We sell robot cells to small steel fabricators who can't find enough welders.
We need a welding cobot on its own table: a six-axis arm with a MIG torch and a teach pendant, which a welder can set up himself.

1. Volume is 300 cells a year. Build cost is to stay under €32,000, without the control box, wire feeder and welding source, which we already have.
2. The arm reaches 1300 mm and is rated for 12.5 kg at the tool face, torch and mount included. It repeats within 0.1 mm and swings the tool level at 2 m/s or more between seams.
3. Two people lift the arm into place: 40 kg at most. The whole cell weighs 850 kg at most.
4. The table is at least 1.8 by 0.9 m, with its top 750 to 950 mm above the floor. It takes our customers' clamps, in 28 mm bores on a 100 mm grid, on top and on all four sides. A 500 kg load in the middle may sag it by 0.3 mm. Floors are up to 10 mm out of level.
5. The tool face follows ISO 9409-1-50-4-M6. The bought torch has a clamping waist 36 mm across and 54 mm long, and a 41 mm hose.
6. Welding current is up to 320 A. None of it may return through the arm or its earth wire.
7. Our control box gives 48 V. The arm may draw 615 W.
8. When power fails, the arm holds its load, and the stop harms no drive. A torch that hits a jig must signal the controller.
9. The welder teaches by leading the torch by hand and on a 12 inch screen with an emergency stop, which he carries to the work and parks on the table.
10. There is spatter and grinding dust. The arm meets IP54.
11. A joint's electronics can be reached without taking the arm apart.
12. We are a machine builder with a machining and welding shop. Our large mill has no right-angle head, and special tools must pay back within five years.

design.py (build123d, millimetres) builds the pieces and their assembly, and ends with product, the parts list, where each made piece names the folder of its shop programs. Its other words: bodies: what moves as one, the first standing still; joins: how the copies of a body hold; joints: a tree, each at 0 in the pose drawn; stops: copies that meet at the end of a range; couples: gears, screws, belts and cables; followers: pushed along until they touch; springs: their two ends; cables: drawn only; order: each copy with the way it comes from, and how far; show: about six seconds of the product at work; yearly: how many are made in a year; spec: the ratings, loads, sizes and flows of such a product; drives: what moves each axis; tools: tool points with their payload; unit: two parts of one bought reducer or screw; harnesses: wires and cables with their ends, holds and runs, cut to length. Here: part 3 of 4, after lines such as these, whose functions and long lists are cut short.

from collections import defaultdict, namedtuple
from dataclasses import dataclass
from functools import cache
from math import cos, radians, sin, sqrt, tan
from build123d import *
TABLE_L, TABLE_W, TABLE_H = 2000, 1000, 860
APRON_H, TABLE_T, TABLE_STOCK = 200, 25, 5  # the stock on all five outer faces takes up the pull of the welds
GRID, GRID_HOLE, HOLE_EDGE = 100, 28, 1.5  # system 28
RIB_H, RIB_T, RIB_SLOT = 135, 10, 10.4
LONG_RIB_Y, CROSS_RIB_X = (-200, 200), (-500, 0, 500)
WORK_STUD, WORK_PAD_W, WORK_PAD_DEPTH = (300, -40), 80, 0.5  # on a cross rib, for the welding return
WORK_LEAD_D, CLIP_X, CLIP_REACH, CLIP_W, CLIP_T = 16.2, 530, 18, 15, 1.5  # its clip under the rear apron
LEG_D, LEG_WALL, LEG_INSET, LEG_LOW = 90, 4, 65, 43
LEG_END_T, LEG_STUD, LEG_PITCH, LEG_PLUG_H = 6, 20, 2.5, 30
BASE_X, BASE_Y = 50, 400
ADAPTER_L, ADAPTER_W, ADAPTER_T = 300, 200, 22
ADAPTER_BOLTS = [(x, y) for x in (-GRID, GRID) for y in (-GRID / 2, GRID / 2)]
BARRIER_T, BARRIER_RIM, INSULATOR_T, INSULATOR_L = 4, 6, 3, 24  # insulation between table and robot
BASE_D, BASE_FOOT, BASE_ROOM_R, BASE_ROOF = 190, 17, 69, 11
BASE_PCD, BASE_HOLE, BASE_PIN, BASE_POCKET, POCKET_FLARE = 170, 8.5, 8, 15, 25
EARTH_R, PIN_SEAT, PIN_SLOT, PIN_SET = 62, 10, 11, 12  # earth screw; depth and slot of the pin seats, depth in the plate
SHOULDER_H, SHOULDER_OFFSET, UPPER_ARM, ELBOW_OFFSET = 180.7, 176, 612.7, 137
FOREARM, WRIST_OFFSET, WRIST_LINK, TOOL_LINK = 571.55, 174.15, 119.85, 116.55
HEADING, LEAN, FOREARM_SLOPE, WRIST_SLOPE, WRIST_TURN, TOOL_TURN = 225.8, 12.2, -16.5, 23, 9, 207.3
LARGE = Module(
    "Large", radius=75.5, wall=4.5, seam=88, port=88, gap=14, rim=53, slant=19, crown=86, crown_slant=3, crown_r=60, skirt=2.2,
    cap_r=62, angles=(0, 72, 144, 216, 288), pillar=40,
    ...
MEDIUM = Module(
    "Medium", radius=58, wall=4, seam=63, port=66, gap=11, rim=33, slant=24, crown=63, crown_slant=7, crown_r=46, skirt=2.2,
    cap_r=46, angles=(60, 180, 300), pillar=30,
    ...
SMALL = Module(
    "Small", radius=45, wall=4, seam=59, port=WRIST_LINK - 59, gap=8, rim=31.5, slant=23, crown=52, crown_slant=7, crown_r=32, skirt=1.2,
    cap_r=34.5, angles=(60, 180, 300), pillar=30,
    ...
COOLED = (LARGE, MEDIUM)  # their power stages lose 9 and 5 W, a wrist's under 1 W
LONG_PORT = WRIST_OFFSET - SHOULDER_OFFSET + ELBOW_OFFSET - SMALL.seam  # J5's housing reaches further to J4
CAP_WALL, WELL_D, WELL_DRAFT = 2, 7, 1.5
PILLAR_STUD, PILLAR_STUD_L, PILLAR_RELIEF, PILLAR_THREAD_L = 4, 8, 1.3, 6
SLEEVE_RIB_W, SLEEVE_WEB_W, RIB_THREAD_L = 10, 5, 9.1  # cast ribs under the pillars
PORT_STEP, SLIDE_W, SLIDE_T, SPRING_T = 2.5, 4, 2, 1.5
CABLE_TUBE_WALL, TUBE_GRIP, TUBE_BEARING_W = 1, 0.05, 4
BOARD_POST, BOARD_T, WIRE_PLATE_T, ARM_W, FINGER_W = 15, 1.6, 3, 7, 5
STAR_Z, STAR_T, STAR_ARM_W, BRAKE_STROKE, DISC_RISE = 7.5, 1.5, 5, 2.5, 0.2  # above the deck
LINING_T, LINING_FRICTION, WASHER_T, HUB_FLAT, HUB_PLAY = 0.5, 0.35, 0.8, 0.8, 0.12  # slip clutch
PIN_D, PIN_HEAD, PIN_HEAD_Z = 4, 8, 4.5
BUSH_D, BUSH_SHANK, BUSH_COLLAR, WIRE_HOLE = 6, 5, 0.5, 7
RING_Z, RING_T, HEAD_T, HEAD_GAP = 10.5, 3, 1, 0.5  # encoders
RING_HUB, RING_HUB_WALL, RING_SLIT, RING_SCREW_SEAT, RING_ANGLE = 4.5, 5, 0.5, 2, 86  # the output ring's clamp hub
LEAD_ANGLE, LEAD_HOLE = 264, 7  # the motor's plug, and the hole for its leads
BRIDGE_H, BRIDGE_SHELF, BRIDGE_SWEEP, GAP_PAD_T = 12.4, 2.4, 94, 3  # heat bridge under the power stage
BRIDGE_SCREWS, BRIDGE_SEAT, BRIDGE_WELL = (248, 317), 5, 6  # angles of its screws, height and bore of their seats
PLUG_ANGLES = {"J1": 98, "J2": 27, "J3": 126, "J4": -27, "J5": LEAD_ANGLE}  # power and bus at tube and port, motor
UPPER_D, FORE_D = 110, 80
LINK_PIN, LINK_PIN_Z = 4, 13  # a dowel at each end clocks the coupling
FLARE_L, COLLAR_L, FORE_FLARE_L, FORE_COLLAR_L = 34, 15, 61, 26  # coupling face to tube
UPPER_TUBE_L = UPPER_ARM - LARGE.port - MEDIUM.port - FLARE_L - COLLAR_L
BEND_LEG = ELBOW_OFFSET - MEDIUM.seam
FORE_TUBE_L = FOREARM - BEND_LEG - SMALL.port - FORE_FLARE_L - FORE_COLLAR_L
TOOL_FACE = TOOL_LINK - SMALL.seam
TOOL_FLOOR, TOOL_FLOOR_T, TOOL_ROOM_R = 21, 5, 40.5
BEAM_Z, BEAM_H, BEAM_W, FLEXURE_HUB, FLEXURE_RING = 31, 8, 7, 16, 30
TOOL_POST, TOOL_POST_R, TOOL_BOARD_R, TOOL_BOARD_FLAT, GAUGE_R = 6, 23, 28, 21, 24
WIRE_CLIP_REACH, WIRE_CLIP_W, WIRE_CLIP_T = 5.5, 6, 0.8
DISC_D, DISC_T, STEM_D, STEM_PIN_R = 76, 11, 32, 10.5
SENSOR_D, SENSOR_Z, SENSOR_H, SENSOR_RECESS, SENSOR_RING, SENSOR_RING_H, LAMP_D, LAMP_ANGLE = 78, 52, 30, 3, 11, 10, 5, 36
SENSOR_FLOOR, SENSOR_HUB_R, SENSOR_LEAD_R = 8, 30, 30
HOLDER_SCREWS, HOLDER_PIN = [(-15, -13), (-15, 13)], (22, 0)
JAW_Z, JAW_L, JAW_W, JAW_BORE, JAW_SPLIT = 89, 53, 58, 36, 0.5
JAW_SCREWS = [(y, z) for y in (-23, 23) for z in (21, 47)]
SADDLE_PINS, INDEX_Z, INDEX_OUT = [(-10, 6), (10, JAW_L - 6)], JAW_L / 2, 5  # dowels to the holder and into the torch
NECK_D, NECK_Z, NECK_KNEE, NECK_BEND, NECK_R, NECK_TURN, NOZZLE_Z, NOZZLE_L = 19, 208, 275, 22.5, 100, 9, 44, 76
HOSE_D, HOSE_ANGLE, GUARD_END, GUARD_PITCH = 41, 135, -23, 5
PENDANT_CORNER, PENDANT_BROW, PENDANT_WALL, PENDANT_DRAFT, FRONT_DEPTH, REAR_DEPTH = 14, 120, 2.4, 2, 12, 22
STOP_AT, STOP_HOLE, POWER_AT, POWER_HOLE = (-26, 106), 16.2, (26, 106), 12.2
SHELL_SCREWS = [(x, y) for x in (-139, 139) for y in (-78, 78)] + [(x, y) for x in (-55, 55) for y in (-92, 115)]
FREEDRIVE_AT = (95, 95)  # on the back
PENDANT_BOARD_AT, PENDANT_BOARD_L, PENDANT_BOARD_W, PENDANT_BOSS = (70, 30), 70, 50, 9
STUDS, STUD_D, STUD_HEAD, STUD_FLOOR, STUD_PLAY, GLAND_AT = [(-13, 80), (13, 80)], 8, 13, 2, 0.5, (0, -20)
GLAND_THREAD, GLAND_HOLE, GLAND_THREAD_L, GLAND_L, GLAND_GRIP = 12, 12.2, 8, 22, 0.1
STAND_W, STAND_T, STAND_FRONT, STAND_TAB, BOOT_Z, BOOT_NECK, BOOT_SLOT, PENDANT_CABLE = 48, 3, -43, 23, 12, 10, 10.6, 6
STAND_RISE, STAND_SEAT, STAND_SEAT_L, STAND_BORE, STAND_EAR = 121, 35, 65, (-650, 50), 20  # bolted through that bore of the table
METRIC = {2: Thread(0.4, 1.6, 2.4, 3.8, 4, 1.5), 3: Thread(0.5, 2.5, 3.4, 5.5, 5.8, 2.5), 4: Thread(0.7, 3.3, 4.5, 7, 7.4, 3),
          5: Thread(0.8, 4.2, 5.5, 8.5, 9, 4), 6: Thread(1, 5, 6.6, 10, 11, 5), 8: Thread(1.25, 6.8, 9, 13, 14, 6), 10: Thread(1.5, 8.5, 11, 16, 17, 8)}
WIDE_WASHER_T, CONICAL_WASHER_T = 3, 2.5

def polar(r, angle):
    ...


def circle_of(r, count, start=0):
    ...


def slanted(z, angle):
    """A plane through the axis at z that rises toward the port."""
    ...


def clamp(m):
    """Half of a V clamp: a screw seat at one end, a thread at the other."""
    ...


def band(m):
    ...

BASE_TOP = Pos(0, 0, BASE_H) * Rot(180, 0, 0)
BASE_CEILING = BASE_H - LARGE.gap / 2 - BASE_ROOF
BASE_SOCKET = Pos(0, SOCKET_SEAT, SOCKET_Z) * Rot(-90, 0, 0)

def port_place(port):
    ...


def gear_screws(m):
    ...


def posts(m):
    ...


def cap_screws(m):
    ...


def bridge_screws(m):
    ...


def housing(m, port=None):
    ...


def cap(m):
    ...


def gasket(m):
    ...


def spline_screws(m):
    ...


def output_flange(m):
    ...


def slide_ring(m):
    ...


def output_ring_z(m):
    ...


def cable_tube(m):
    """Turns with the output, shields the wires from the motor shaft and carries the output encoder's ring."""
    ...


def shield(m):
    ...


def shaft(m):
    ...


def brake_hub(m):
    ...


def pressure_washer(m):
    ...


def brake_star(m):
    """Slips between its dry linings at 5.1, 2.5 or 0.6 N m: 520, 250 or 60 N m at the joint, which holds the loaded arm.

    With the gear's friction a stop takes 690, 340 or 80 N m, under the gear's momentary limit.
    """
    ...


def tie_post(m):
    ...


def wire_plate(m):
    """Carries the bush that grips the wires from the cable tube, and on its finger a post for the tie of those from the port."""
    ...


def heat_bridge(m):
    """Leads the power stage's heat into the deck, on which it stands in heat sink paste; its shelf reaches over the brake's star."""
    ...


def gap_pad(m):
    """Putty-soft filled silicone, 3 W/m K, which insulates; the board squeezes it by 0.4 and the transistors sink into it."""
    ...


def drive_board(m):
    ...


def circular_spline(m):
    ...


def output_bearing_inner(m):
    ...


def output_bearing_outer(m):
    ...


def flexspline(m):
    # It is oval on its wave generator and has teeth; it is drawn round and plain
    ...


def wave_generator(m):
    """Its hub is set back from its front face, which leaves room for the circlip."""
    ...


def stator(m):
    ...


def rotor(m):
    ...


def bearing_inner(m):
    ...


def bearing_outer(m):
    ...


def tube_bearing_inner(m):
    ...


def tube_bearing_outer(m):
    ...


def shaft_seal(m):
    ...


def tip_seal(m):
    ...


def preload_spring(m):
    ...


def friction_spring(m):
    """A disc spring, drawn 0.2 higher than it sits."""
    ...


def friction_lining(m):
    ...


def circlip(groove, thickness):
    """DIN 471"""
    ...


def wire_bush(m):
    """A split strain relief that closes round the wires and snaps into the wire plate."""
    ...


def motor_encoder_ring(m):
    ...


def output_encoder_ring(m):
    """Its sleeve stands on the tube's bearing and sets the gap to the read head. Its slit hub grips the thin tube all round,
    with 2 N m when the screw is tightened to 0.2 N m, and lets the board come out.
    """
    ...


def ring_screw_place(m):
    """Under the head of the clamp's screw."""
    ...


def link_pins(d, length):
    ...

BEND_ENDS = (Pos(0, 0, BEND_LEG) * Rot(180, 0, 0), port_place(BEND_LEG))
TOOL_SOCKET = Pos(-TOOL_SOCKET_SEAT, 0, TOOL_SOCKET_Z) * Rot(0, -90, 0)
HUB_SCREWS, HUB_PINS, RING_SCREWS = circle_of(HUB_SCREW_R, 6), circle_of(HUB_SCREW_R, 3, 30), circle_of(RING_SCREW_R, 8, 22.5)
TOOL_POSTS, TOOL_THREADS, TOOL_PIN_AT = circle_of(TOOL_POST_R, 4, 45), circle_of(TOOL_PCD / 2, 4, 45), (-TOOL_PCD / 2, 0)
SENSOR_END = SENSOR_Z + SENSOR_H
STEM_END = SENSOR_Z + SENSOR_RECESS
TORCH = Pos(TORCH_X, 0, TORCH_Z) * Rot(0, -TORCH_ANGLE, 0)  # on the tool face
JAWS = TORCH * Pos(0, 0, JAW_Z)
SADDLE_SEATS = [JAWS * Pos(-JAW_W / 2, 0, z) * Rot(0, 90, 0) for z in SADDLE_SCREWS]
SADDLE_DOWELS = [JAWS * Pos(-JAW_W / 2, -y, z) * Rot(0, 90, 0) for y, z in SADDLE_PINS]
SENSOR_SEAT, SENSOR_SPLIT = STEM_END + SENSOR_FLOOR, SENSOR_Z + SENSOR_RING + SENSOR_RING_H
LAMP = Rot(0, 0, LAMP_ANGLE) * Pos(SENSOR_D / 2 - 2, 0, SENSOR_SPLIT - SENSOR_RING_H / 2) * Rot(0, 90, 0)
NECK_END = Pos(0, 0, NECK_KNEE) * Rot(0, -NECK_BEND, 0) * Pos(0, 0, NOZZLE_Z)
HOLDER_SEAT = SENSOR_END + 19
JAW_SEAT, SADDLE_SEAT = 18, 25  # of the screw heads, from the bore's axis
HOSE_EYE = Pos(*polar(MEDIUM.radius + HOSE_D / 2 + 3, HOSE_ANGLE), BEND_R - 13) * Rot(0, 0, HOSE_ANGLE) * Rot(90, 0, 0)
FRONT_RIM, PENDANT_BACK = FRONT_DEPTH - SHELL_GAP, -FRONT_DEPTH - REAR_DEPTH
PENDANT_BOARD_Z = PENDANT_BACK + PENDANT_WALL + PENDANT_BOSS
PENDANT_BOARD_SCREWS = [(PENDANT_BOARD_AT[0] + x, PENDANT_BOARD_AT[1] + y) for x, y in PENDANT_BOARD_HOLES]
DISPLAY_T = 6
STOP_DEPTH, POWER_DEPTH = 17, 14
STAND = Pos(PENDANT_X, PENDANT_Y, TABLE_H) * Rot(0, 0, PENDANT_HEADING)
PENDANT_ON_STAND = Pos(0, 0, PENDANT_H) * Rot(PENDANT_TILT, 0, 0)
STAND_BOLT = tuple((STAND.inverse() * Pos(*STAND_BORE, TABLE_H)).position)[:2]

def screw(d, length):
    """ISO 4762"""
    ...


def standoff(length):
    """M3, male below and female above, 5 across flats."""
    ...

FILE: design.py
def make_medium_drive_board():
    return drive_board(MEDIUM)


def make_medium_flexspline():
    return flexspline(MEDIUM)


def make_medium_friction_lining():
    return friction_lining(MEDIUM)


def make_medium_friction_spring():
    return friction_spring(MEDIUM)


def make_medium_gap_pad():
    return gap_pad(MEDIUM)


def make_medium_gasket():
    return gasket(MEDIUM)


def make_medium_gear_circlip():
    return circlip(MEDIUM.cam_groove, MEDIUM.cam_clip_t)


def make_medium_heat_bridge():
    return heat_bridge(MEDIUM)


def make_medium_housing():
    return housing(MEDIUM)


def make_medium_motor_encoder_ring():
    return motor_encoder_ring(MEDIUM)


def make_medium_output_bearing_inner():
    return output_bearing_inner(MEDIUM)


def make_medium_output_bearing_outer():
    return output_bearing_outer(MEDIUM)


def make_medium_output_encoder_ring():
    return output_encoder_ring(MEDIUM)


def make_medium_output_flange():
    return output_flange(MEDIUM)


def make_medium_preload_spring():
    return preload_spring(MEDIUM)


def make_medium_pressure_washer():
    return pressure_washer(MEDIUM)


def make_medium_rotor():
    return rotor(MEDIUM)


def make_medium_shaft():
    return shaft(MEDIUM)


def make_medium_shaft_seal():
    return shaft_seal(MEDIUM)


def make_medium_shield():
    return shield(MEDIUM)


def make_medium_slide_ring():
    return slide_ring(MEDIUM)


def make_medium_stator():
    return stator(MEDIUM)


def make_medium_tip_seal():
    return tip_seal(MEDIUM)


def make_medium_tube_bearing_inner():
    return tube_bearing_inner(MEDIUM)


def make_medium_tube_bearing_outer():
    return tube_bearing_outer(MEDIUM)


def make_medium_wave_generator():
    return wave_generator(MEDIUM)


def make_medium_wire_bush():
    return wire_bush(MEDIUM)


def make_medium_wire_plate():
    return wire_plate(MEDIUM)


def make_screw_m10x25():
    return screw(10, 25)


def make_screw_m10x30():
    return screw(10, 30)


def make_screw_m10x45():
    return screw(10, 45)


def make_screw_m2x6():
    return screw(2, 6)


def make_screw_m3x10():
    return screw(3, 10)


def make_screw_m3x25():
    return screw(3, 25)


def make_screw_m3x6():
    return screw(3, 6)


def make_screw_m3x8():
    return screw(3, 8)


def make_screw_m4x12():
    return screw(4, 12)


def make_screw_m4x16():
    return screw(4, 16)


def make_screw_m4x30():
    return screw(4, 30)


def make_screw_m4x5():
    return screw(4, 5)


def make_screw_m5x20():
    return screw(5, 20)


def make_screw_m5x30():
    return screw(5, 30)


def make_screw_m5x40():
    return screw(5, 40)


def make_screw_m6x16():
    return screw(6, 16)


def make_screw_m6x20():
    return screw(6, 20)


def make_screw_m8x30():
    return screw(8, 30)


def make_screw_m8x35():
    return screw(8, 35)


def make_small_band():
    return band(SMALL)


def make_small_bearing_inner():
    return bearing_inner(SMALL)


def make_small_bearing_outer():
    return bearing_outer(SMALL)


def make_small_brake_hub():
    return brake_hub(SMALL)


def make_small_brake_star():
    return brake_star(SMALL)


def make_small_cable_tube():
    return cable_tube(SMALL)


def make_small_cap():
    return cap(SMALL)


def make_small_circlip():
    return circlip(SMALL.clip_groove, SMALL.clip_t)


def make_small_circular_spline():
    return circular_spline(SMALL)


def make_small_clamp():
    return clamp(SMALL)


def make_small_drive_board():
    return drive_board(SMALL)


def make_small_flexspline():
    return flexspline(SMALL)


def make_small_friction_lining():
    return friction_lining(SMALL)


def make_small_friction_spring():
    return friction_spring(SMALL)


def make_small_gasket():
    return gasket(SMALL)


def make_small_gear_circlip():
    return circlip(SMALL.cam_groove, SMALL.cam_clip_t)


def make_small_housing():
    return housing(SMALL)


def make_small_motor_encoder_ring():
    return motor_encoder_ring(SMALL)


def make_small_output_bearing_inner():
    return output_bearing_inner(SMALL)


def make_small_output_bearing_outer():
    return output_bearing_outer(SMALL)


def make_small_output_encoder_ring():
    return output_encoder_ring(SMALL)


def make_small_output_flange():
    return output_flange(SMALL)


def make_small_preload_spring():
    return preload_spring(SMALL)


def make_small_pressure_washer():
    return pressure_washer(SMALL)


def make_small_rotor():
    return rotor(SMALL)


def make_small_shaft():
    return shaft(SMALL)


def make_small_shaft_seal():
    return shaft_seal(SMALL)


def make_small_shield():
    return shield(SMALL)


def make_small_slide_ring():
    return slide_ring(SMALL)


def make_small_stator():
    return stator(SMALL)


def make_small_tip_seal():
    return tip_seal(SMALL)


def make_small_tube_bearing_inner():
    return tube_bearing_inner(SMALL)


def make_small_tube_bearing_outer():
    return tube_bearing_outer(SMALL)


def make_small_wave_generator():
    return wave_generator(SMALL)


def make_small_wire_bush():
    return wire_bush(SMALL)


def make_small_wire_plate():
    return wire_plate(SMALL)


def make_standoff_10():
    return standoff(10)


def make_standoff_15():
    return standoff(15)


def make_standoff_20():
    return standoff(20)


def make_standoff_6():
    return standoff(6)


# ---------------------------------------------------------------- Where the axes lie

FLIP = Rot(180, 0, 0)  # from a coupling's face to its mate's
BASE = Pos(BASE_X, BASE_Y, TABLE_H + BARRIER_T + ADAPTER_T)
J1 = BASE * Pos(0, 0, SHOULDER_H) * Rot(0, 0, HEADING)
J2 = J1 * Pos(SHOULDER_OFFSET, 0, 0) * Rot(0, 90, 0) * Rot(0, 0, 180 + LEAN)
J3 = J2 * Pos(UPPER_ARM, 0, 0) * Rot(0, 0, 180)
BEND = J2 * Pos(UPPER_ARM, 0, -ELBOW_OFFSET) * Rot(0, 0, FOREARM_SLOPE - LEAN - 90)
J4 = BEND * Pos(FOREARM, 0, 0) * Rot(0, 180, 0)
J5 = BEND * Pos(FOREARM, 0, SMALL.seam + LONG_PORT) * Rot(0, 0, WRIST_SLOPE - FOREARM_SLOPE) * Rot(0, -90, 0) * Rot(0, 0, 180)
J6 = J5 * Pos(0, 0, -WRIST_LINK) * Rot(0, 0, WRIST_TURN - 90) * Rot(0, 90, 0) * Rot(0, 0, 180)
TOOL = J6 * Pos(0, 0, -SMALL.seam) * FLIP * Rot(0, 0, TOOL_TURN)
FACE = TOOL * Pos(0, 0, TOOL_FACE)
WIRE_CLIP = TOOL * Pos(*TOOL_POSTS[0], TOOL_FLOOR - 2 * TOOL_POST - BOARD_T) * Rot(0, 0, 90)
PENDANT = STAND * PENDANT_ON_STAND
FREEDRIVE, GLAND = [PENDANT * Pos(*spot, PENDANT_BACK) * FLIP for spot in (FREEDRIVE_AT, GLAND_AT)]
LEAD_CLIP = Pos(CLIP_X, (TABLE_W - TABLE_T) / 2, TABLE_H - APRON_H)
WORK_LUG = Pos(CROSS_RIB_X[-1] + RIB_T / 2 - WORK_PAD_DEPTH, WORK_STUD[0], TABLE_H - TABLE_T - RIB_H / 2 + WORK_STUD[1]) * Rot(0, 90, 0)

# housing, output: the bodies that carry them; mate: the coupling face that the output is clamped to
Joint = namedtuple("Joint", "name size frame port housing output mate")
JOINTS = [
    Joint("base", LARGE, J1, LARGE.port, "shoulder link", "table", BASE * BASE_TOP),
    Joint("shoulder", LARGE, J2, LARGE.port, "upper arm", "shoulder link", J1 * port_place(LARGE.port)),
    Joint("elbow", MEDIUM, J3, MEDIUM.port, "upper arm", "forearm", BEND * BEND_ENDS[0]),
    Joint("wrist 1", SMALL, J4, SMALL.port, "forearm", "wrist 1 link", J5 * port_place(LONG_PORT)),
    Joint("wrist 2", SMALL, J5, LONG_PORT, "wrist 1 link", "wrist 2 link", J6 * port_place(SMALL.port)),
    Joint("wrist 3", SMALL, J6, SMALL.port, "wrist 2 link", "tool", TOOL),
]


# ---------------------------------------------------------------- Each copy's place, body, joins and step of assembly

PLACES, BODIES, JOINS, SPRINGS = defaultdict(list), defaultdict(list), [], []
NAMED = defaultdict(dict)  # copies that drives and harnesses refer to


def at(frame, x=0, y=0, z=0):
    return [round(v, 3) for v in (frame * Pos(x, y, z)).position]


def way(frame, x=0, y=0, z=0):
    return [round(v, 7) for v in ((frame * Pos(x, y, z)).position - frame.position).normalized()]


def fit(piece, body, *places):
    """Places copies of a piece on a body, and gives their names."""
    copies = [f"{piece}-{len(PLACES[piece]) + k + 1}" for k in range(len(places))]
    PLACES[piece] += places
    BODIES[body] += copies
    return copies


def spread(frame, z, points, turn=Location()):
    return [frame * Pos(x, y, z) * turn for x, y in points]


def join(how, *pairs):
    JOINS.extend([a, b, how] for some, others in pairs for a in some for b in others)


def put(copies, side, travel):
    return {"put": copies, "from": side, "travel": travel}


def group(name, steps, side, travel):
    return [{"group": name, "steps": steps}, put(["@" + name], side, travel)]


def lay_out_table():
    below, low, under = [0, 0, -1], TABLE_H - APRON_H, TABLE_H - TABLE_T
    upright = Pos(0, 0, low + APRON_H / 2) * Rot(90, 0, 0)
    corners = [Pos(x * (TABLE_L / 2 - LEG_INSET), y * (TABLE_W / 2 - LEG_INSET)) * Rot(0, 0, 90 * k)
               for k, (x, y) in enumerate([(1, 1), (-1, 1), (-1, -1), (1, -1)])]
    top = fit("Table top", "table", Pos(0, 0, under))
    long_ribs = fit("Long rib", "table", *[Pos(0, y + RIB_T / 2, under - RIB_H / 2) * Rot(90, 0, 0) for y in LONG_RIB_Y])
    cross_ribs = fit("Cross rib", "table", *[Pos(x - RIB_T / 2, 0, under - RIB_H / 2) * Rot(90, 90, 0) for x in CROSS_RIB_X])
    sides = fit("Long apron", "table", *[Rot(0, 0, a) * upright * Pos(0, 0, TABLE_W / 2 - TABLE_T) for a in (0, 180)])
    plugs = fit("Bore plug", "table", *[Rot(0, 0, 180) * upright * Pos(x - BASE_X, GRID / 2, TABLE_W / 2 - TABLE_T) for x in (-GRID, GRID)])
    ends = fit("Short apron", "table", *[Rot(0, 0, a) * upright * Pos(0, 0, TABLE_L / 2 - TABLE_T) for a in (90, 270)])
    plates = fit("Corner plate", "table", *[c * Pos(0, 0, low) for c in corners])
    join("weld", (long_ribs + cross_ribs + sides + ends, top), (sides, ends + cross_ribs), (ends, long_ribs),  # MAG fillets inside, with gaps beside the rear nuts' caps; the outer seams are welded and ground flush
         (plates[:2], sides[1:]), (plates[2:], sides[:1]), (plates[::3], ends[:1]), (plates[1:3], ends[1:]))
    steps = [{"put": top}, *[put(copies, below, 220) for copies in (long_ribs, cross_ribs, ends, sides, plates)]]
    for k, corner in enumerate(corners):
        leg = fit("Leg tube", "table", corner * Pos(0, 0, LEG_LOW + LEG_END_T))
        head = fit("Leg head", "table", corner * Pos(0, 0, low - LEG_END_T))
        plug = fit("Leg plug", "table", corner * Pos(0, 0, LEG_LOW))
        foot = fit("Foot", "table", corner * Rot(0, 0, 45))
        join("weld", (head + plug, leg))
        steps += group(f"leg {k + 1}", [{"put": leg}, put(head, [0, 0, 1], 20), put(plug, below, 40), put(foot, below, 80)], below, 40)
    plate = fit("Adapter plate", "table", BASE * Pos(0, 0, -ADAPTER_T))
    bolts = fit("Table bolt", "table", *spread(BASE, 0, ADAPTER_BOLTS))
    barrier = fit("Insulating plate", "table", Pos(BASE_X, BASE_Y, TABLE_H))
    bushes = fit("Insulating bush", "table", *spread(Pos(BASE_X, BASE_Y), under, ADAPTER_BOLTS))
    nuts = fit("Table nut", "table", *spread(Pos(BASE_X, BASE_Y), under - INSULATOR_T, ADAPTER_BOLTS))
    caps = fit("Nut cap", "table", *spread(Pos(BASE_X, BASE_Y), under, ADAPTER_BOLTS))
    pins = fit("Dowel 8x20", "table", *spread(BASE, -PIN_SET, circle_of(BASE_PCD / 2, 2)))
    join("press", (pins, plate))
    join("glue", (caps, top), (plugs, sides[1:]))
    stud = (("Wide washer", 0), ("Conical washer", WIDE_WASHER_T), ("Screw M10x30", WIDE_WASHER_T + CONICAL_WASHER_T))
    return steps + [
        *[put(fit(piece, "table", WORK_LUG * Pos(0, 0, z)), [1, 0, 0], 40) for piece, z in stud],
        put(fit("Lock nut", "table", WORK_LUG * Pos(0, 0, WORK_PAD_DEPTH - RIB_T) * FLIP), [-1, 0, 0], 30),
        put(fit("Lead clip", "table", LEAD_CLIP), below, 30), put(fit("Screw M6x16", "table", LEAD_CLIP * Pos(0, 0, -2 * CLIP_T) * FLIP), below, 30),
        *[put(copies, [0, 0, 1], 30) for copies in (barrier, plate, pins)], put(bushes, below, 40), put(nuts, below, 40), put(bolts, [0, 0, 1], 70),
        put(caps, below, 40), put(plugs, [0, 1, 0], 40)]


def lay_out_base():
    base = fit("Base", "table", BASE)
    plug = fit("Arm socket", "table", BASE * BASE_SOCKET)
    earth = fit("Screw M4x5", "table", BASE * Pos(EARTH_R, 0, BASE_CEILING) * FLIP)
    bolts = fit("Screw M8x35", "table", *spread(BASE, BASE_FOOT + 1, circle_of(BASE_PCD / 2, 4, 45)))
    return group("base", [{"put": base}, put(plug, [0, 1, 0], 30), put(earth, [0, 0, -1], 90)], [0, 0, 1], 30) + [put(bolts, [0, 0, 1], 100)]


def lay_out_coupling(m, face, body):
    """Two half clamps with their tangential screws, and the band over them."""
    # The band is a closed ring that is stretched on before the seam is mated and then rolled into place
    sides = [face, face * Rot(0, 0, 180)]
    halves = fit(f"{m.name} clamp", body, *sides)
    screws = fit(f"Screw M{m.screw}x{m.clamp_screw}", body, *[s * Pos(m.clamp_r, m.clamp_seat) * Rot(-90, 0, 0) for s in sides])
    cover = fit(f"{m.name} band", body, face)
    return [*[put([c], way(s, y=1), m.radius) for c, s in zip(halves + screws, 2 * sides)], {"put": cover, "in_place": "opened"}]

def lay_out_joint(j):
    """The steps that build one joint aside: motor and brake, then gear and output from the mouth, then the electrics from the cap's side."""
    m, frame, fixed, spinning = j.size, j.frame, j.housing, f"{j.name} rotor"
    catch, armature = f"{j.name} brake pin", f"{j.name} brake plunger"
    out, clocked = j.mate * FLIP * Pos(0, 0, m.seam), frame * Rot(0, 0, RING_ANGLE)
    front, rear, far = way(frame, z=-1), way(frame, z=1), 2.4 * m.seam
    own = lambda piece, body, z=0, on=frame: fit(f"{m.name} {piece}", body, on * Pos(0, 0, z))
    long_screw, board_top, spring_z = f"Screw M{m.screw}x{m.screw_l}", m.board + BOARD_T, m.shoulder - m.bearing_w - SPRING_T

    # Both bearings are pressed on by their inner rings. The brake's hub is pressed on cold while the shaft's bare front end stands on the anvil.
    shell = own("housing", fixed) if j.port == m.port else fit("Long wrist housing", fixed, frame)
    winding, magnets, spindle = own("stator", fixed), own("rotor", spinning), own("shaft", spinning)
    inner = [own("bearing inner", spinning, z) for z in (m.ceiling, m.shoulder - m.bearing_w)]
    outer = [own("bearing outer", fixed, z) for z in (m.ceiling, m.shoulder - m.bearing_w)]
    hub, washer, clip = own("brake hub", spinning), own("pressure washer", spinning, m.washer), own("circlip", spinning, m.clip_top - m.clip_t)
    linings = [own("friction lining", spinning, m.deck + STAR_Z + z) for z in (STAR_T, -LINING_T)]
    discs = [own("friction spring", spinning, m.clip_top + k * m.disc_t) for k in reversed(range(m.discs))]
    star = own("brake star", f"{j.name} brake star", m.deck + STAR_Z, frame * Rot(0, 0, m.pin_angle))
    motor_ring = own("motor encoder ring", spinning, m.deck + RING_Z)
    bush, pin = [fit(piece, body, frame * Pos(*m.pin, m.deck)) for piece, body in (("Brake bush", fixed), ("Brake pin", catch))]
    join("glue", (winding + outer[0], shell), (magnets, spindle), (motor_ring, hub))
    join("press", (inner[0] + inner[1] + hub, spindle), (bush, shell))
    join("snap", (clip, hub))
    steps = [
        {"put": shell}, put(bush, rear, 70), put(winding, front, far),
        *group(f"{j.name} shaft", [{"put": spindle}, put(magnets, rear, far), put(inner[0] + outer[0], rear, far), put(inner[1] + outer[1], front, far)],
               front, far),
        *group(f"{j.name} brake", [{"put": hub}, *[put(part, front, 15) for part in (linings[0], star, linings[1], washer, *discs, clip)]], rear, 70),
        put(motor_ring, rear, 70)]

    # Both lip seals turn their open sides to the gear's grease. The wave generator is pressed on while the shaft's rear end stands on the anvil.
    cover, preload = own("shield", fixed), own("preload spring", fixed, spring_z)
    seal, cam_clip = own("shaft seal", fixed, on=frame * Pos(0, 0, spring_z) * FLIP), own("gear circlip", spinning, m.cam_face - m.cam_clip_t)
    hat, cam, ring_gear = own("flexspline", fixed), own("wave generator", spinning), own("circular spline", j.output, on=out)
    rollers = own("output bearing outer", fixed) + own("output bearing inner", j.output, on=out)
    gear_bolts = fit(long_screw, fixed, *spread(frame, m.spline1 + 1, gear_screws(m), FLIP))
    flange, glide, duct = own("output flange", j.output, on=out), own("slide ring", j.output, on=out), own("cable tube", j.output, on=clocked)
    tip = own("tip seal", j.output, m.gear0 - m.seal_w, out)
    flange_bolts = fit(long_screw, j.output, *spread(out, m.mouth, spline_screws(m), FLIP))
    steady = [own(f"tube bearing {ring}", body, m.shaft_end - TUBE_BEARING_W)[0] for ring, body in (("inner", j.output), ("outer", spinning))]
    join("press", (cam, spindle), (seal, cover), (tip + glide + duct, flange))
    join("glue", (steady[1:], spindle))
    join("snap", (cam_clip, spindle))
    steps += [
        *group(f"{j.name} shield", [{"put": cover}, put(seal, rear, 30), put(preload, rear, 30)], front, far),
        put(hat + cam + ring_gear + rollers, front, far), put(cam_clip, front, 30), put(gear_bolts, front, far),
        *group(f"{j.name} output", [{"put": flange}, put(duct, rear, 20), put(tip, rear, far), put(glide, front, 20)], front, far + 20),
        put(flange_bolts, front, 50), put(steady, rear, 70)]

    ring_place = clocked * Pos(0, 0, output_ring_z(m))
    output_ring = own("output encoder ring", j.output, on=ring_place)
    ring_screw = fit("Screw M2x6", j.output, ring_place * ring_screw_place(m))
    spring = fit("Brake spring", fixed, frame * Pos(*m.pin, m.deck + BUSH_COLLAR))
    coil, plunger, nut = [fit(piece, body, frame * Pos(*m.pin, z) * Rot(0, 0, m.pin_angle))
                          for piece, body, z in (("Solenoid", fixed, board_top), ("Plunger", armature, board_top), ("Solenoid nut", fixed, m.board))]
    board = own("drive board", fixed, m.board)
    heads = fit("Read head", fixed, frame * Pos(m.ring_r - 2.5, 0, m.board) * FLIP, frame * Pos(2.5 - m.ring_r, 0, board_top))
    low_posts = fit(f"Standoff {BOARD_POST}", fixed, *spread(frame, m.deck, posts(m)))
    high_posts = fit(f"Standoff {m.post}", fixed, *spread(frame, board_top, posts(m)))
    plate = own("wire plate", fixed, m.wire_plate)
    plate_screws = fit("Screw M3x8", fixed, *spread(frame, m.wire_plate + WIRE_PLATE_T, posts(m)))
    tie, relief = fit(f"Standoff {TOOL_POST}", fixed, frame * Pos(*tie_post(m), m.wire_plate + WIRE_PLATE_T)), own("wire bush", fixed, m.wire_plate)
    pillars = fit(f"Cap pillar {m.pillar}", fixed, *spread(frame, m.deck, cap_screws(m)))
    join("snap", (relief, plate))
    join("clamp", (output_ring, duct))
    join("solder", (heads + coil, board))
    SPRINGS.append({"copy": spring[0], "from": [fixed, at(frame, *m.pin, m.deck + BUSH_COLLAR)], "to": [catch, at(frame, *m.pin, m.deck + PIN_HEAD_Z)]})
    if m in COOLED:
        bridge, pad = own("heat bridge", fixed, m.deck), own("gap pad", fixed, m.deck + BRIDGE_H)
        bridge_bolts = fit("Screw M3x10", fixed, *spread(frame, m.deck + BRIDGE_SEAT, bridge_screws(m)))
        join("glue", (pad, bridge))  # self-adhesive on one side
        steps += [put(part, rear, 70) for part in (bridge, bridge_bolts, pad)]
    steps += [
        put(low_posts + spring, rear, 70), put(pin, rear, 70), put(pillars, rear, 70),
        *group(f"{j.name} drive", [{"put": board}, put(heads[:1], front, 10), put(heads[1:], rear, 10), put(coil + plunger, rear, 20),
                                   put(nut, front, 20)], rear, 70),
        put(output_ring, rear, 50), put(ring_screw, way(ring_place, y=1), 8), put(high_posts, rear, 50), put(plate, rear, 50),
        put(plate_screws, rear, 40), put(tie + relief, rear, 20)]
    NAMED[j.name].update(stator=winding[0], rotor=magnets[0], cam=cam[0], hat=hat[0], ring_gear=ring_gear[0], board=board[0], tube=relief[0], port=tie[0],
                         star=star[0], lining=linings[1][0], coil=coil[0], plunger=plunger[0], pin=pin[0], last=plate_screws[0], shell=shell[0])
    return steps


def lay_out_tube(name, body, start, first, first_l, length, second, second_l):
    """A tube with a coupling bonded into each end; the dowels go in before the glue cures."""
    d, pin_l, turn = (UPPER_D, 12, FLIP) if body == "upper arm" else (FORE_D, 8, Rot(0, 180, 0))
    near = fit(first, body, start)
    pipe = fit(name, body, start * Pos(0, 0, first_l))
    end = fit(second, body, start * Pos(0, 0, first_l + length + second_l) * turn)
    pins = fit(f"Dowel {LINK_PIN}x{pin_l}", body, *[start * Pos(0, 0, first_l) * pin * Pos(0, 0, -pin_l) for pin in link_pins(d, length)])
    join("glue", (near + end, pipe))
    join("press", (pins[:1], near), (pins[1:], end))
    return group(name.lower(), [{"put": pipe}, put(near, way(start, z=-1), 40), put(end, way(start, z=1), 40), put(pins, way(start, x=-1), 20)],
                 way(start, z=1), 20)


def lay_out_tool():
    inward, outward = way(TOOL, z=-1), way(TOOL, z=1)
    flange, spider, foil, body = [fit(piece, "tool", TOOL) for piece in ("Tool flange", "Flexure", "Gauge foil", "Tool body")]
    seal = fit("Sensor seal", "tool", TOOL * Pos(0, 0, BEAM_Z + 4.5))
    ring_screws = fit("Screw M4x16", "tool", *spread(TOOL, BEAM_Z, RING_SCREWS, FLIP))
    hub_screws = fit("Screw M4x12", "tool", *spread(TOOL, TOOL_FLOOR, HUB_SCREWS, FLIP))
    spacers = fit(f"Standoff {TOOL_POST}", "tool", *spread(TOOL, TOOL_FLOOR, TOOL_POSTS, FLIP))
    board = fit("Tool board", "tool", TOOL * Pos(0, 0, TOOL_FLOOR - TOOL_POST) * FLIP)
    clip_seat, *seats = spread(TOOL, TOOL_FLOOR - TOOL_POST - BOARD_T, TOOL_POSTS, FLIP)
    board_screws = fit("Screw M3x6", "tool", *seats) + fit(f"Standoff {TOOL_POST}", "tool", clip_seat)
    clip, clip_screw = fit("Wire clip", "tool", WIRE_CLIP), fit("Screw M3x6", "tool", WIRE_CLIP * Pos(0, 0, -2 * WIRE_CLIP_T) * FLIP)
    plug = fit("Tool socket", "tool", TOOL * TOOL_SOCKET)
    pins = fit("Dowel 4x12", "tool", *spread(TOOL, TOOL_FLOOR, HUB_PINS))
    join("glue", (foil, spider))
    join("press", (pins, spider))
    # The O-ring is stretched into its groove
    return group("tool end", [{"put": flange}, put(spider, inward, 20), put(foil + pins, inward, 20), put(ring_screws, inward, 30),
                              {"put": seal, "in_place": "opened"}, put(body, inward, 30), put(hub_screws, inward, 40), put(spacers, inward, 40),
                              put(plug, way(TOOL, x=-1), 20), put(board, inward, 30), put(board_screws, inward, 30),
                              put(clip, inward, 20), put(clip_screw, inward, 20)], outward, 20)


def lay_out_arm():
    base, shoulder, elbow, *wrists = JOINTS
    steps = []
    for j in (base, shoulder):
        steps += group(j.name + " joint", lay_out_joint(j), way(j.frame, z=1), 20) + lay_out_coupling(LARGE, j.mate, j.output)
    port = J2 * port_place(LARGE.port)
    steps += lay_out_tube("Upper tube", "upper arm", port * FLIP, "Shoulder flare", FLARE_L, UPPER_TUBE_L, "Elbow collar", COLLAR_L)
    steps += lay_out_coupling(LARGE, port, "upper arm")
    steps += group("elbow joint", lay_out_joint(elbow), way(J3, x=-1), 20) + lay_out_coupling(MEDIUM, J3 * port_place(MEDIUM.port), "upper arm")
    steps += [put(fit("Elbow bend", "forearm", BEND), way(BEND, z=-1), 20)] + lay_out_coupling(MEDIUM, J3 * Pos(0, 0, -MEDIUM.seam), "forearm")
    port = BEND * BEND_ENDS[1]
    steps += lay_out_tube("Forearm tube", "forearm", port * FLIP, "Forearm flare", FORE_FLARE_L, FORE_TUBE_L, "Wrist collar", FORE_COLLAR_L)
    steps += lay_out_coupling(MEDIUM, port, "forearm")
    for j in wrists:
        steps += group(j.name + " joint", lay_out_joint(j), way(j.frame, x=-1), 20) + lay_out_coupling(SMALL, j.frame * port_place(j.port), j.housing)
    steps += lay_out_tool() + lay_out_coupling(SMALL, TOOL, "tool")
    for j in JOINTS:
        m, rear = j.size, way(j.frame, z=1)
        seal = fit(f"{m.name} gasket", j.housing, j.frame * slanted(m.rim, m.slant).location)
        join("glue", (seal, [NAMED[j.name]["shell"]]))  # self-adhesive on one side
        steps += [put(seal, rear, 70), put(fit(f"{m.name} cap", j.housing, j.frame), rear, 70),
                  put(fit("Cap screw", j.housing, *spread(j.frame, m.well + CAP_WALL, cap_screws(m))), rear, 30)]
    return steps


def lay_out_torch():
    outward, jaws, torch = way(FACE, z=1), FACE * JAWS, FACE * TORCH * Rot(0, 0, NECK_TURN)
    aside, ahead, tipward = way(jaws, x=1), way(torch, z=1), way(torch * NECK_END, z=1)
    adapter, sensor, ring, plate, holder = [fit(piece, "tool", FACE) for piece in ("Torch adapter", "Collision sensor", "Sensor ring", "Sensor plate", "Torch holder")]
    lamp, pin = fit("Sensor lamp", "tool", FACE * LAMP), fit("Dowel 6x16", "tool", FACE * Pos(*TOOL_PIN_AT, -6))
    pins = fit("Dowel 4x12", "tool", FACE * Pos(STEM_PIN_R, 0, STEM_END - 6), FACE * Pos(*HOLDER_PIN, SENSOR_END - 6))
    saddle, jaw = fit("Torch saddle", "tool", jaws * Rot(0, 0, 180)), fit("Torch jaw", "tool", jaws)
    saddle_pins = fit("Dowel 4x12", "tool", *[FACE * place * Pos(0, 0, -6) for place in SADDLE_DOWELS])
    index = fit("Dowel 4x12", "tool", jaws * Pos(INDEX_OUT - JAW_BORE / 2, 0, INDEX_Z) * Rot(0, -90, 0))
    body, neck, nut = [fit(piece, "tool", place) for piece, place in (("Torch body", FACE * TORCH), ("Torch neck", torch), ("Neck nut", torch))]
    diffuser, tip, nozzle = [fit(piece, "tool", torch * NECK_END) for piece in ("Diffuser", "Contact tip", "Nozzle")]
    join("press", (pin + pins[:1], adapter), (pins[1:], holder), (saddle_pins + index, saddle))
    return [
        *group("torch adapter", [{"put": adapter}, put(pin + pins[:1], outward, 70)], outward, 20),
        put(fit("Screw M6x20", "tool", *spread(FACE, DISC_T, TOOL_THREADS)), outward, 70),
        put(sensor + ring + plate + lamp, outward, 20), put(fit("Screw M10x25", "tool", FACE * Pos(0, 0, SENSOR_SEAT)), outward, 50),
        *group("torch holder", [{"put": holder}, put(pins[1:], way(FACE, z=-1), 20)], outward, 20),
        put(fit("Screw M8x30", "tool", *spread(FACE, HOLDER_SEAT, HOLDER_SCREWS)), outward, 50),
        *group("torch saddle", [{"put": saddle}, put(saddle_pins + index, way(jaws, x=-1), 20)], aside, 20),
        put(fit("Screw M6x16", "tool", *[FACE * seat * Pos(0, 0, JAW_W / 2 - SADDLE_SEAT) for seat in SADDLE_SEATS]), aside, 50),
        *group("torch", [{"put": body}, put(neck + nut + diffuser, ahead, 20), put(tip, tipward, 20), put(nozzle, tipward, 90)], aside, 50),
        put(jaw, aside, 40), put(fit("Screw M5x30", "tool", *[jaws * Pos(JAW_SEAT, y, z) * Rot(0, 90, 0) for y, z in JAW_SCREWS]), aside, 50),
        {"put": fit("Hose strap", "forearm", BEND), "in_place": "tied"}]


def lay_out_pendant():
    ahead, behind, bore = way(PENDANT, z=1), way(PENDANT, z=-1), Pos(*STAND_BORE, TABLE_H - TABLE_T) * FLIP
    stand = fit("Pendant stand", "table", STAND)
    front, rear, screen = [fit(piece, "table", PENDANT) for piece in ("Pendant front", "Pendant rear", "Display")]
    seal = fit("Pendant gasket", "table", PENDANT * Pos(0, 0, -FRONT_DEPTH))
    stop = fit("Stop switch", "table", PENDANT * Pos(*STOP_AT)) + fit("Stop button", "table", PENDANT * Pos(*STOP_AT))
    power, free = fit("Power button", "table", PENDANT * Pos(*POWER_AT)), fit("Freedrive button", "table", FREEDRIVE)
    nuts = fit("Stop nut", "table", PENDANT * Pos(*STOP_AT, -PENDANT_WALL)) + fit("Power nut", "table", PENDANT * Pos(*POWER_AT, -PENDANT_WALL))
    board = fit("Pendant board", "table", PENDANT * Pos(*PENDANT_BOARD_AT, PENDANT_BOARD_Z))
    gland, gland_nut = fit("Cable gland", "table", GLAND), fit("Gland nut", "table", GLAND * Pos(0, 0, -PENDANT_WALL))
    studs = fit("Pendant stud", "table", *spread(PENDANT, PENDANT_BACK, STUDS, FLIP))
    relief = fit("Cable boot", "table", STAND * Pos(0, STAND_FRONT - STAND_T / 2, BOOT_Z) * Rot(90, 0, 0))
    join("glue", (screen, front), (seal, rear))
    join("rests", (studs + relief, stand))
    return [
        put(stand, [0, 0, 1], 30), put(fit("Wide washer", "table", bore), [0, 0, -1], 20),
        put(fit("Screw M10x45", "table", bore * Pos(0, 0, WIDE_WASHER_T)), [0, 0, -1], 50),
        put(fit("Lock nut", "table", STAND * Pos(*STAND_BOLT, STAND_T)), [0, 0, 1], 16),
        *group("pendant", [
            {"put": rear}, put(gland + free + studs, behind, 20),
            put(gland_nut + fit("Power nut", "table", FREEDRIVE * Pos(0, 0, -PENDANT_WALL)), ahead, 30),
            put(board + seal, ahead, 30), put(fit("Shell screw", "table", *spread(PENDANT, PENDANT_BOARD_Z + BOARD_T, PENDANT_BOARD_SCREWS)), ahead, 30),
            *group("pendant front", [{"put": front}, put(screen, behind, 20), put(stop, ahead, 30), put(power, ahead, 30), put(nuts, behind, 30)], ahead, 30),
            put(fit("Shell screw", "table", *spread(PENDANT, -FRONT_DEPTH - PENDANT_WALL, SHELL_SCREWS, FLIP)), behind, 40),
            put(fit("Shell screw", "table", *spread(PENDANT, PENDANT_BACK - STUD_FLOOR, STUDS, FLIP)), behind, 20)], way(PENDANT, y=1), 30),
        put(relief, [0, 0, 1], 20)]


ORDER = lay_out_table() + lay_out_base() + lay_out_arm() + lay_out_torch() + lay_out_pendant()
join("tie", (["Hose strap-1"], ["Elbow bend-1"]))


def copies(piece, shape):
    return [place * shape for place in PLACES[piece]]


# ---------------------------------------------------------------- Wiring
# Rails. 48 V from the control box behind a slow 10 A fuse, 7.5 A as a rule and 13 A for moments: arm socket, then from board to board
#   beside the RS-485 pair, through each cable tube and side port, to the tool board. F1 on the elbow's board, 5 A, guards the wrists' wires.
#   Each drive board makes 12 V (gates) and 3.3 V (logic, encoders); the tool board makes 24 V (tool socket) and 3.3 V.
#   The pendant takes 12 V, 1 A through its own cable.
# Motors: three leads each, to J5 of the joint's board, for 21, 15 and 4 A rms. Lifting the rated load and the torch at full reach takes
#   19.6 A at the shoulder and 14.5 A at the elbow. At top speed the back EMF is 36 V at most, peak between two leads.
# Brakes: the solenoid stands on that board. Q7, behind a gate driver, gives it 48 V for 0.1 s, one joint after the other. Then the
#   controller reads the shunt under Q7 during each pulse and holds 0.125 A, however warm the coil: 8 V cold, 10.5 V at 100 C.
# Encoders: both read heads are soldered to that board. Force sensor: the gauge foil's leads go to J4 of the tool board.
# Emergency stop: two break contacts, through the pendant's board and cable to the control box. Stop category 1: the drives ramp down,
#   then the box cuts the 48 V and the brakes fall in. Only a power failure throws them in at speed. The freedrive button goes the same way.
# Collision mount: its break contact holds DI0 of the tool socket at 24 V.
# Welding current, gas, water and wire come through the hose and never enter the arm; the current returns by the table and its work lead.
#   The adapter plate is insulated from the table, so none of it takes the robot's earth wire.
# The plugs over a cable tube are too large for it: their contacts are pushed into the housings after threading.

# Free lengths from a tie to the power plug and to the bus plug
TAILS = {(LARGE, "tube"): (68, 73), (LARGE, "port"): (42, 56), (MEDIUM, "tube"): (48, 52), (MEDIUM, "port"): (30, 37),
         (SMALL, "tube"): (35, 43), (SMALL, "port"): (24, 32)}


def board_ends(j, side, key):
    """The plugs, the tie and the two short runs of one wire set under a cap."""
    m, frame, level = j.size, j.frame, j.size.wire_plate + WIRE_PLATE_T
    spot = (0, 0) if side == "tube" else polar(m.board_flat + 2.6, m.tie_angle)
    refs = {key + " power": "J1", key + " bus": "J3"} if side == "tube" else {key + " power": "J2", key + " bus": "J4"}
    over = lambda ref: at(frame, *[(a + b) / 2 for a, b in zip(spot, polar(m.plug_r, PLUG_ANGLES[ref]))], level + 8)
    hold = {"by": NAMED[j.name][side], "at": at(frame, z=level - 1)} if side == "tube" else {
        "tie": NAMED[j.name][side], "at": at(frame, *spot, level + 2.5), "after": NAMED[j.name][side]}
    return {"ends": {end: {"board": NAMED[j.name]["board"], "ref": ref, "fitted_in_place": side == "tube", "keyed": "marked tube and port"}
                     for end, ref in refs.items()},
            "holds": {key: hold | {"along": way(frame, z=1)}},
            "runs": [{"via": [end, length, over(ref), key], "cover": "twisted"} for (end, ref), length in zip(refs.items(), TAILS[m, side])]}


def out_of(j, side):
    """The way from a tie to the joint's coupling."""
    m = j.size
    if side == "tube":
        return [at(j.frame, z=m.deck), at(j.frame, z=-m.seam)]
    y = tie_post(m)[1]  # beside the rib, where there is one
    return [at(j.frame, m.board_flat + 6, y, m.board - 5), at(j.frame, m.board_flat + 11, y, 6)]


def pairs(size, amps, supply="+48V"):
    """Supply and bus, each a twisted pair."""
    return [[supply, "a power.1", "b power.1", f"{size} PTFE flex red", amps], ["GND", "a power.2", "b power.2", f"{size} PTFE flex black", amps],
            ["BUS_A", "a bus.1", "b bus.1", "AWG26 PTFE flex white", 0.05], ["BUS_B", "a bus.2", "b bus.2", "AWG26 PTFE flex black", 0.05]]


def link_harness(a, a_side, b, b_side, length, size, amps, between=()):
    near, far = board_ends(a, a_side, "a"), board_ends(b, b_side, "b")
    return {"name": f"{a.name} to {b.name}".capitalize(), "after": f"@{b.name} joint",
            "ends": near["ends"] | far["ends"], "holds": near["holds"] | far["holds"],
            "runs": [*near["runs"], {"via": ["a", length, *out_of(a, a_side), *between, *out_of(b, b_side)[::-1], "b"], "cover": "twisted"}, *far["runs"]],
            "wires": pairs(size, amps, "WRISTS>+48V" if a.size is MEDIUM else "+48V")}


def base_harnesses():
    far, inlet = board_ends(JOINTS[0], "tube", "b"), BASE * BASE_SOCKET
    leads = lambda y: {"on": "Arm socket-1", "by": "lead", "at": at(inlet, 0, y, -12), "out": way(inlet, z=-1), "row": [1, 0, 0], "pitch": 2.5}
    stud = {"on": "Screw M4x5-1", "by": "ring M4", "at": at(BASE, EARTH_R, 0, BASE_CEILING), "out": [-1, 0, 0], "row": [0, 0, -1]}
    return [{"name": "Base", "after": "@base joint", "ends": {"socket": leads(2), **far["ends"]}, "holds": far["holds"],
             "runs": [{"via": ["socket", 282, at(BASE, 0, 8, 55), *out_of(JOINTS[0], "tube")[::-1], "b"], "cover": "twisted"}, *far["runs"]],
             "wires": [[net, f"socket.{k + 1}", *rest] for k, (net, _, *rest) in enumerate(pairs("AWG16", 7.5))]},
            {"name": "Earth", "after": "Screw M4x5-1", "ends": {"socket": leads(-5), "stud": stud},
             "runs": [["socket", 110, at(BASE, 18, 14, 62), "stud"]], "wires": [["PE", "socket.1", "stud.1", "AWG16 PTFE green-yellow"]]}]


def motor_harness(j):
    """The leads come up beside the heat bridge and go round it to the board's notch; at a wrist they rise straight to an upright plug."""
    m, hole, notch = j.size, j.frame * Rot(0, 0, j.size.lead_angle), j.frame * Rot(0, 0, LEAD_ANGLE)
    size, length = {LARGE: ("2.5 mm2", 75), MEDIUM: ("AWG16", 65), SMALL: ("AWG22", 65)}[m]
    route = [at(hole, m.lead_r + 2, 0, m.deck + 4), at(notch, m.board_r, 0, m.board - 2)]
    if m in COOLED:
        route[1:] = [at(hole, *polar(m.lead_r + 12, 8), m.deck + 8), at(notch, m.board_r + 2, -3, m.board)]
    else:
        route += [at(notch, m.board_r - 3, 0, m.board + 14), at(notch, m.plug_r + 4, 0, m.board + 22)]
    return {"name": f"{j.name} motor".capitalize(), "after": NAMED[j.name]["last"],
            "ends": {"motor": {"on": NAMED[j.name]["stator"], "by": "lead", "at": at(hole, m.lead_r, 0, m.stack1 + m.winding),
                               "out": way(hole, z=1), "row": way(hole, y=1), "pitch": 2},
                     "drive": {"board": NAMED[j.name]["board"], "ref": "J5", "fitted_in_place": True}},
            "runs": [["motor", length, *route, "drive"]],
            "wires": [[net, f"motor.{k + 1}", f"drive.{k + 1}", f"{size} PTFE {colour}", m.amps]
                      for k, (net, colour) in enumerate(zip("UVW", ("yellow", "green", "blue")))]}


TOOL_PORT = ["AI2", "AI3", "DI1", "DI0", "+24V", "DO1", "DO0", "GND"]  # pins 1 to 8 of the M8 socket
GAUGE_LEADS = ["+3V3", "S1", "S2", "S3", "S4", "S5", "S6", "GND"]
CORE_COLOURS = ["white", "brown", "green", "yellow", "grey", "pink", "blue", "red", "black", "violet"]
PENDANT_CORES = ["+12V", "GND", "LINK_P", "LINK_N", "STOP1A", "STOP1B", "STOP2A", "STOP2B", "ON", "FREE"]


def tool_harnesses():
    near = board_ends(JOINTS[5], "tube", "a")
    plug = lambda ref: {"board": "Tool board-1", "ref": ref}
    leads = lambda nets, size, amps: [[net, f"unit.{k + 1}", f"board.{k + 1}", f"{size} PTFE {CORE_COLOURS[k]}", amps] for k, net in enumerate(nets)]
    outlet, eye = TOOL * TOOL_SOCKET, at(WIRE_CLIP, -WIRE_CLIP_REACH, 0, 0.05 - SMALL.bundle / 2 - WIRE_CLIP_T)
    # The wires lie loose in the cable tube and in half a loop over the tool board. The loop shares their twist,
    # and lets the tool end be held 60 mm off while they are plugged in and clipped.
    loop = [at(TOOL, *point) for point in ((0, 0, -2), (-3, -8, 4), (6, -19, 4), (20, -13, 4), (25, 3, 5))]
    return [
        {"name": "Wrist 3 to tool", "after": "@wrist 3 joint", "ends": near["ends"] | {"b power": plug("J1"), "b bus": plug("J2")},
         "holds": near["holds"] | {"fork": {"by": "Wire clip-1", "at": eye, "along": way(TOOL, x=-1)}},
         "runs": [*near["runs"], {"via": ["a", 170, at(J6, z=SMALL.deck), *loop, "fork"], "cover": "twisted"},
                  ["fork", 42, "b power"], ["fork", 34, "b bus"]],
         "wires": pairs("AWG22", 0.6)},
        {"name": "Tool socket", "after": "Tool board-1",
         "ends": {"unit": {"on": "Tool socket-1", "by": "lead", "at": at(outlet, z=-7), "out": way(outlet, z=-1), "pitch": 0.8},
                  "board": plug("J3") | {"fitted_in_place": True}},
         "runs": [["unit", 17, "board"]], "wires": leads(TOOL_PORT, "AWG28", 0.6)},
        {"name": "Gauges", "after": "Tool board-1",
         "ends": {"unit": {"on": "Gauge foil-1", "by": "lead", "at": at(TOOL, GAUGE_R, 0, BEAM_Z - 0.4), "out": way(TOOL, z=-1), "pitch": 0.7},
                  "board": plug("J4") | {"fitted_in_place": True}},
         "runs": [["unit", 24, at(TOOL, GAUGE_R + 1, 0, 16), "board"]], "wires": leads(GAUGE_LEADS, "AWG30", 0.02)},
        {"name": "Collision mount", "after": "@torch holder",
         "ends": {"mount": {"on": "Collision sensor-1", "by": "lead", "at": at(FACE, -SENSOR_LEAD_R, 0, SENSOR_Z), "out": way(FACE, z=-1)},
                  "plug": {"on": "Tool socket-1", "by": "M8 8", "at": at(outlet, z=9), "out": way(outlet, z=1), "exit": way(TOOL, z=1)}},
         "runs": [["mount", 105, "plug"]],
         "cables": [{"kind": "2x0.14 cable", "d": 3.5, "from": "mount", "to": "plug",
                     "cores": [[net, str(k + 1), str(TOOL_PORT.index(net) + 1), CORE_COLOURS[k], 0.01] for k, net in enumerate(("DI0", "+24V"))]}]}]


def pendant_harnesses():
    plug = lambda ref: {"board": "Pendant board-1", "ref": ref}
    curve = Spline(*PENDANT_CABLE_WAY)
    on_table = [at(Pos(curve @ (k / 40)), z=TABLE_H) for k in range(41)]

    def pigtail(name, copy, spot, by, length, ref, nets, amps, frame=PENDANT):
        return {"name": name, "after": "Shell screw-1",
                "ends": {"unit": {"on": copy, "by": by, "at": at(frame, *spot), "out": way(frame, z=-1), "row": way(frame, x=1), "pitch": 2},
                         "board": plug(ref)},
                "runs": [["unit", length, "board"]],
                "wires": [[net, f"unit.{k + 1}", f"board.{k + 1}", f"AWG26 {CORE_COLOURS[k]}", amps] for k, net in enumerate(nets)]}

    return [
        pigtail("Emergency stop", "Stop switch-1", (*STOP_AT, -STOP_DEPTH), "solder", 130, "J2", PENDANT_CORES[4:8], 0.05),
        pigtail("Power button", "Power button-1", (*POWER_AT, -POWER_DEPTH), "solder", 100, "J3", ["ON", "GND"], 0.01),
        pigtail("Freedrive button", "Freedrive button-1", (0, 0, -POWER_DEPTH), "solder", 55, "J5", ["FREE", "GND"], 0.01, FREEDRIVE),
        pigtail("Display", "Display-1", (30, -50, -PENDANT_WALL - DISPLAY_T), "lead", 90, "J4", ["VDISP", *PENDANT_CORES[1:4]], 0.8),
        {"name": "Pendant cable", "after": "Shell screw-1",
         "ends": {"board": plug("J1") | {"fitted_in_place": True},
                  "strip": {"by": "strip", "at": at(GLAND, z=-GLAND_THREAD_L - 3), "along": way(GLAND, z=1)},
                  "box": {"by": "open", "at": on_table[-1], "out": [0, 0, 1]}},
         "holds": {"gland": {"by": "Cable gland-1", "at": at(GLAND, z=16), "along": way(GLAND, z=1)},
                   "boot": {"by": "Cable boot-1", "at": at(STAND, 0, STAND_FRONT - 17, BOOT_Z), "along": way(STAND, y=-1), "after": "Cable boot-1"}},
         "runs": [["board", 80, "strip", 27, "gland"],
                  ["gland", 198, at(STAND, 0, 64, 45), at(STAND, 0, 30, 10), "boot"],
                  {"via": ["boot", 1330, *on_table[:-1], "box"], "dressed": True}],
         "wires": [[net, f"board.{k + 1}", f"strip.{k + 1}", f"0.14 mm2 {CORE_COLOURS[k]}", 0.8 if k < 2 else 0.05] for k, net in enumerate(PENDANT_CORES)],
         "cables": [{"kind": "5x2x0.14 screened twisted pair cable", "d": PENDANT_CABLE, "from": "strip", "to": "box",  # the box earths its screen
                     "cores": [[net, str(k + 1), str(k + 1), CORE_COLOURS[k], 0.8 if k < 2 else 0.05] for k, net in enumerate(PENDANT_CORES)]}]}]


# Both pass behind the table to the control box and the wire feeder; heights are from the table's top.
PENDANT_CABLE_WAY = [(-490, -112, 4), (-437, -132, 4), (-346, -141, 4), (-245, -101, 4), (-168, -25, 4), (-135, 60, 9), (-126, 130, 20),
                     (-144, 230, 40), (-175, 320, 61), (-168, 400, 65), (-114, 470, 75), (-56, 505, 83), (10, 545, 40), (20, 560, -70), (20, 560, -150)]
HOSE_RISE = [(-500, 545, -150), (-473, 550, 74), (-437, 560, 219), (-375, 570, 395), (-318, 570, 581), (-282, 550, 724)]
HOSE_SPAN = [(-84, 389, 886), (-21, 290, 862), (35, 200, 828), (96, 100, 783), (200, -70, 732), (272, -165, 693), (322, -208, 649)]

HOSE = {"d": HOSE_D, "finish": "black rubber", "through": [
    *[["table", [x, y, TABLE_H + z]] for x, y, z in HOSE_RISE], ["forearm", at(BEND * HOSE_EYE), way(BEND * HOSE_EYE, z=1)],
    *[["forearm", [x, y, TABLE_H + z]] for x, y, z in HOSE_SPAN], ["tool", at(FACE * TORCH, z=GUARD_END), way(FACE * TORCH, z=1)]]}

WORK_LEAD_EYE = LEAD_CLIP * Pos(-CLIP_REACH, 0, -WORK_LEAD_D / 2 - CLIP_T)
WORK_LEAD = {"name": "Work lead", "after": "Lead clip-1",
             "ends": {"stud": {"on": "Screw M10x30-1", "by": "ring M10", "at": at(WORK_LUG), "out": [0, 0.6, -0.8], "row": [1, 0, 0]},
                      "source": {"by": "open", "at": at(WORK_LEAD_EYE, y=70), "out": [0, -1, 0]}},
             "holds": {"clip": {"by": "Lead clip-1", "at": at(WORK_LEAD_EYE), "along": [0, 1, 0]}},
             "runs": [["stud", 210, "clip", 70, "source"]],
             "cables": [{"kind": "70 mm2 welding cable", "d": WORK_LEAD_D, "from": "stud", "to": "source", "amps": 320}]}

HARNESSES = [
    WORK_LEAD, *base_harnesses(),
    link_harness(JOINTS[0], "port", JOINTS[1], "tube", 260, "AWG16", 7),
    link_harness(JOINTS[1], "port", JOINTS[2], "port", 645, "AWG18", 5, [at(J2, UPPER_ARM / 2)]),
    link_harness(JOINTS[2], "tube", JOINTS[3], "port", 755, "AWG20", 3, [at(BEND, 20, 0, 20), at(BEND, BEND_LEG), at(BEND, FOREARM / 2)]),
    link_harness(JOINTS[3], "tube", JOINTS[4], "port", 180, "AWG22", 2.5),
    link_harness(JOINTS[4], "tube", JOINTS[5], "port", 165, "AWG22", 1.5),
    *map(motor_harness, JOINTS), *tool_harnesses(), *pendant_harnesses()]


# ---------------------------------------------------------------- The list of pieces

ALUMINIUM, CAST, STEEL = "aluminium 6061-T6", "aluminium A356", "structural steel S355"
GREY, BLUE, DARK = "#8c8a8a paint", "#aecde5 plastic", "blackened steel"


def made(material, finish, *names, **more):
    return {name: {"folder": name.lower().replace(" ", "_"), "material": material, "finish": finish, **more} for name in names}


def bought(what, finish, grams, *threads, **more):
    return {"bought": what, "finish": finish, **({"grams": round(grams, 1)} if grams else {}), **({"threads": list(threads)} if threads else {}), **more}


def thread(d, pitch, start, end, male=False, spot=(0, 0)):
    return {"male": male, "d": d, "pitch": pitch, "from": [*spot, start], "to": [*spot, end]}


def pillar_piece(length):
    stud = thread(PILLAR_STUD, METRIC[PILLAR_STUD].pitch, -PILLAR_RELIEF, -PILLAR_STUD_L, True)
    return made("free-cutting steel 11SMnPb30", "zinc steel", f"Cap pillar {length}", threads=[stud])


def rib_threads(m):
    return [thread(PILLAR_STUD, METRIC[PILLAR_STUD].pitch, m.deck, m.deck - RIB_THREAD_L, spot=p) for p in cap_screws(m)]
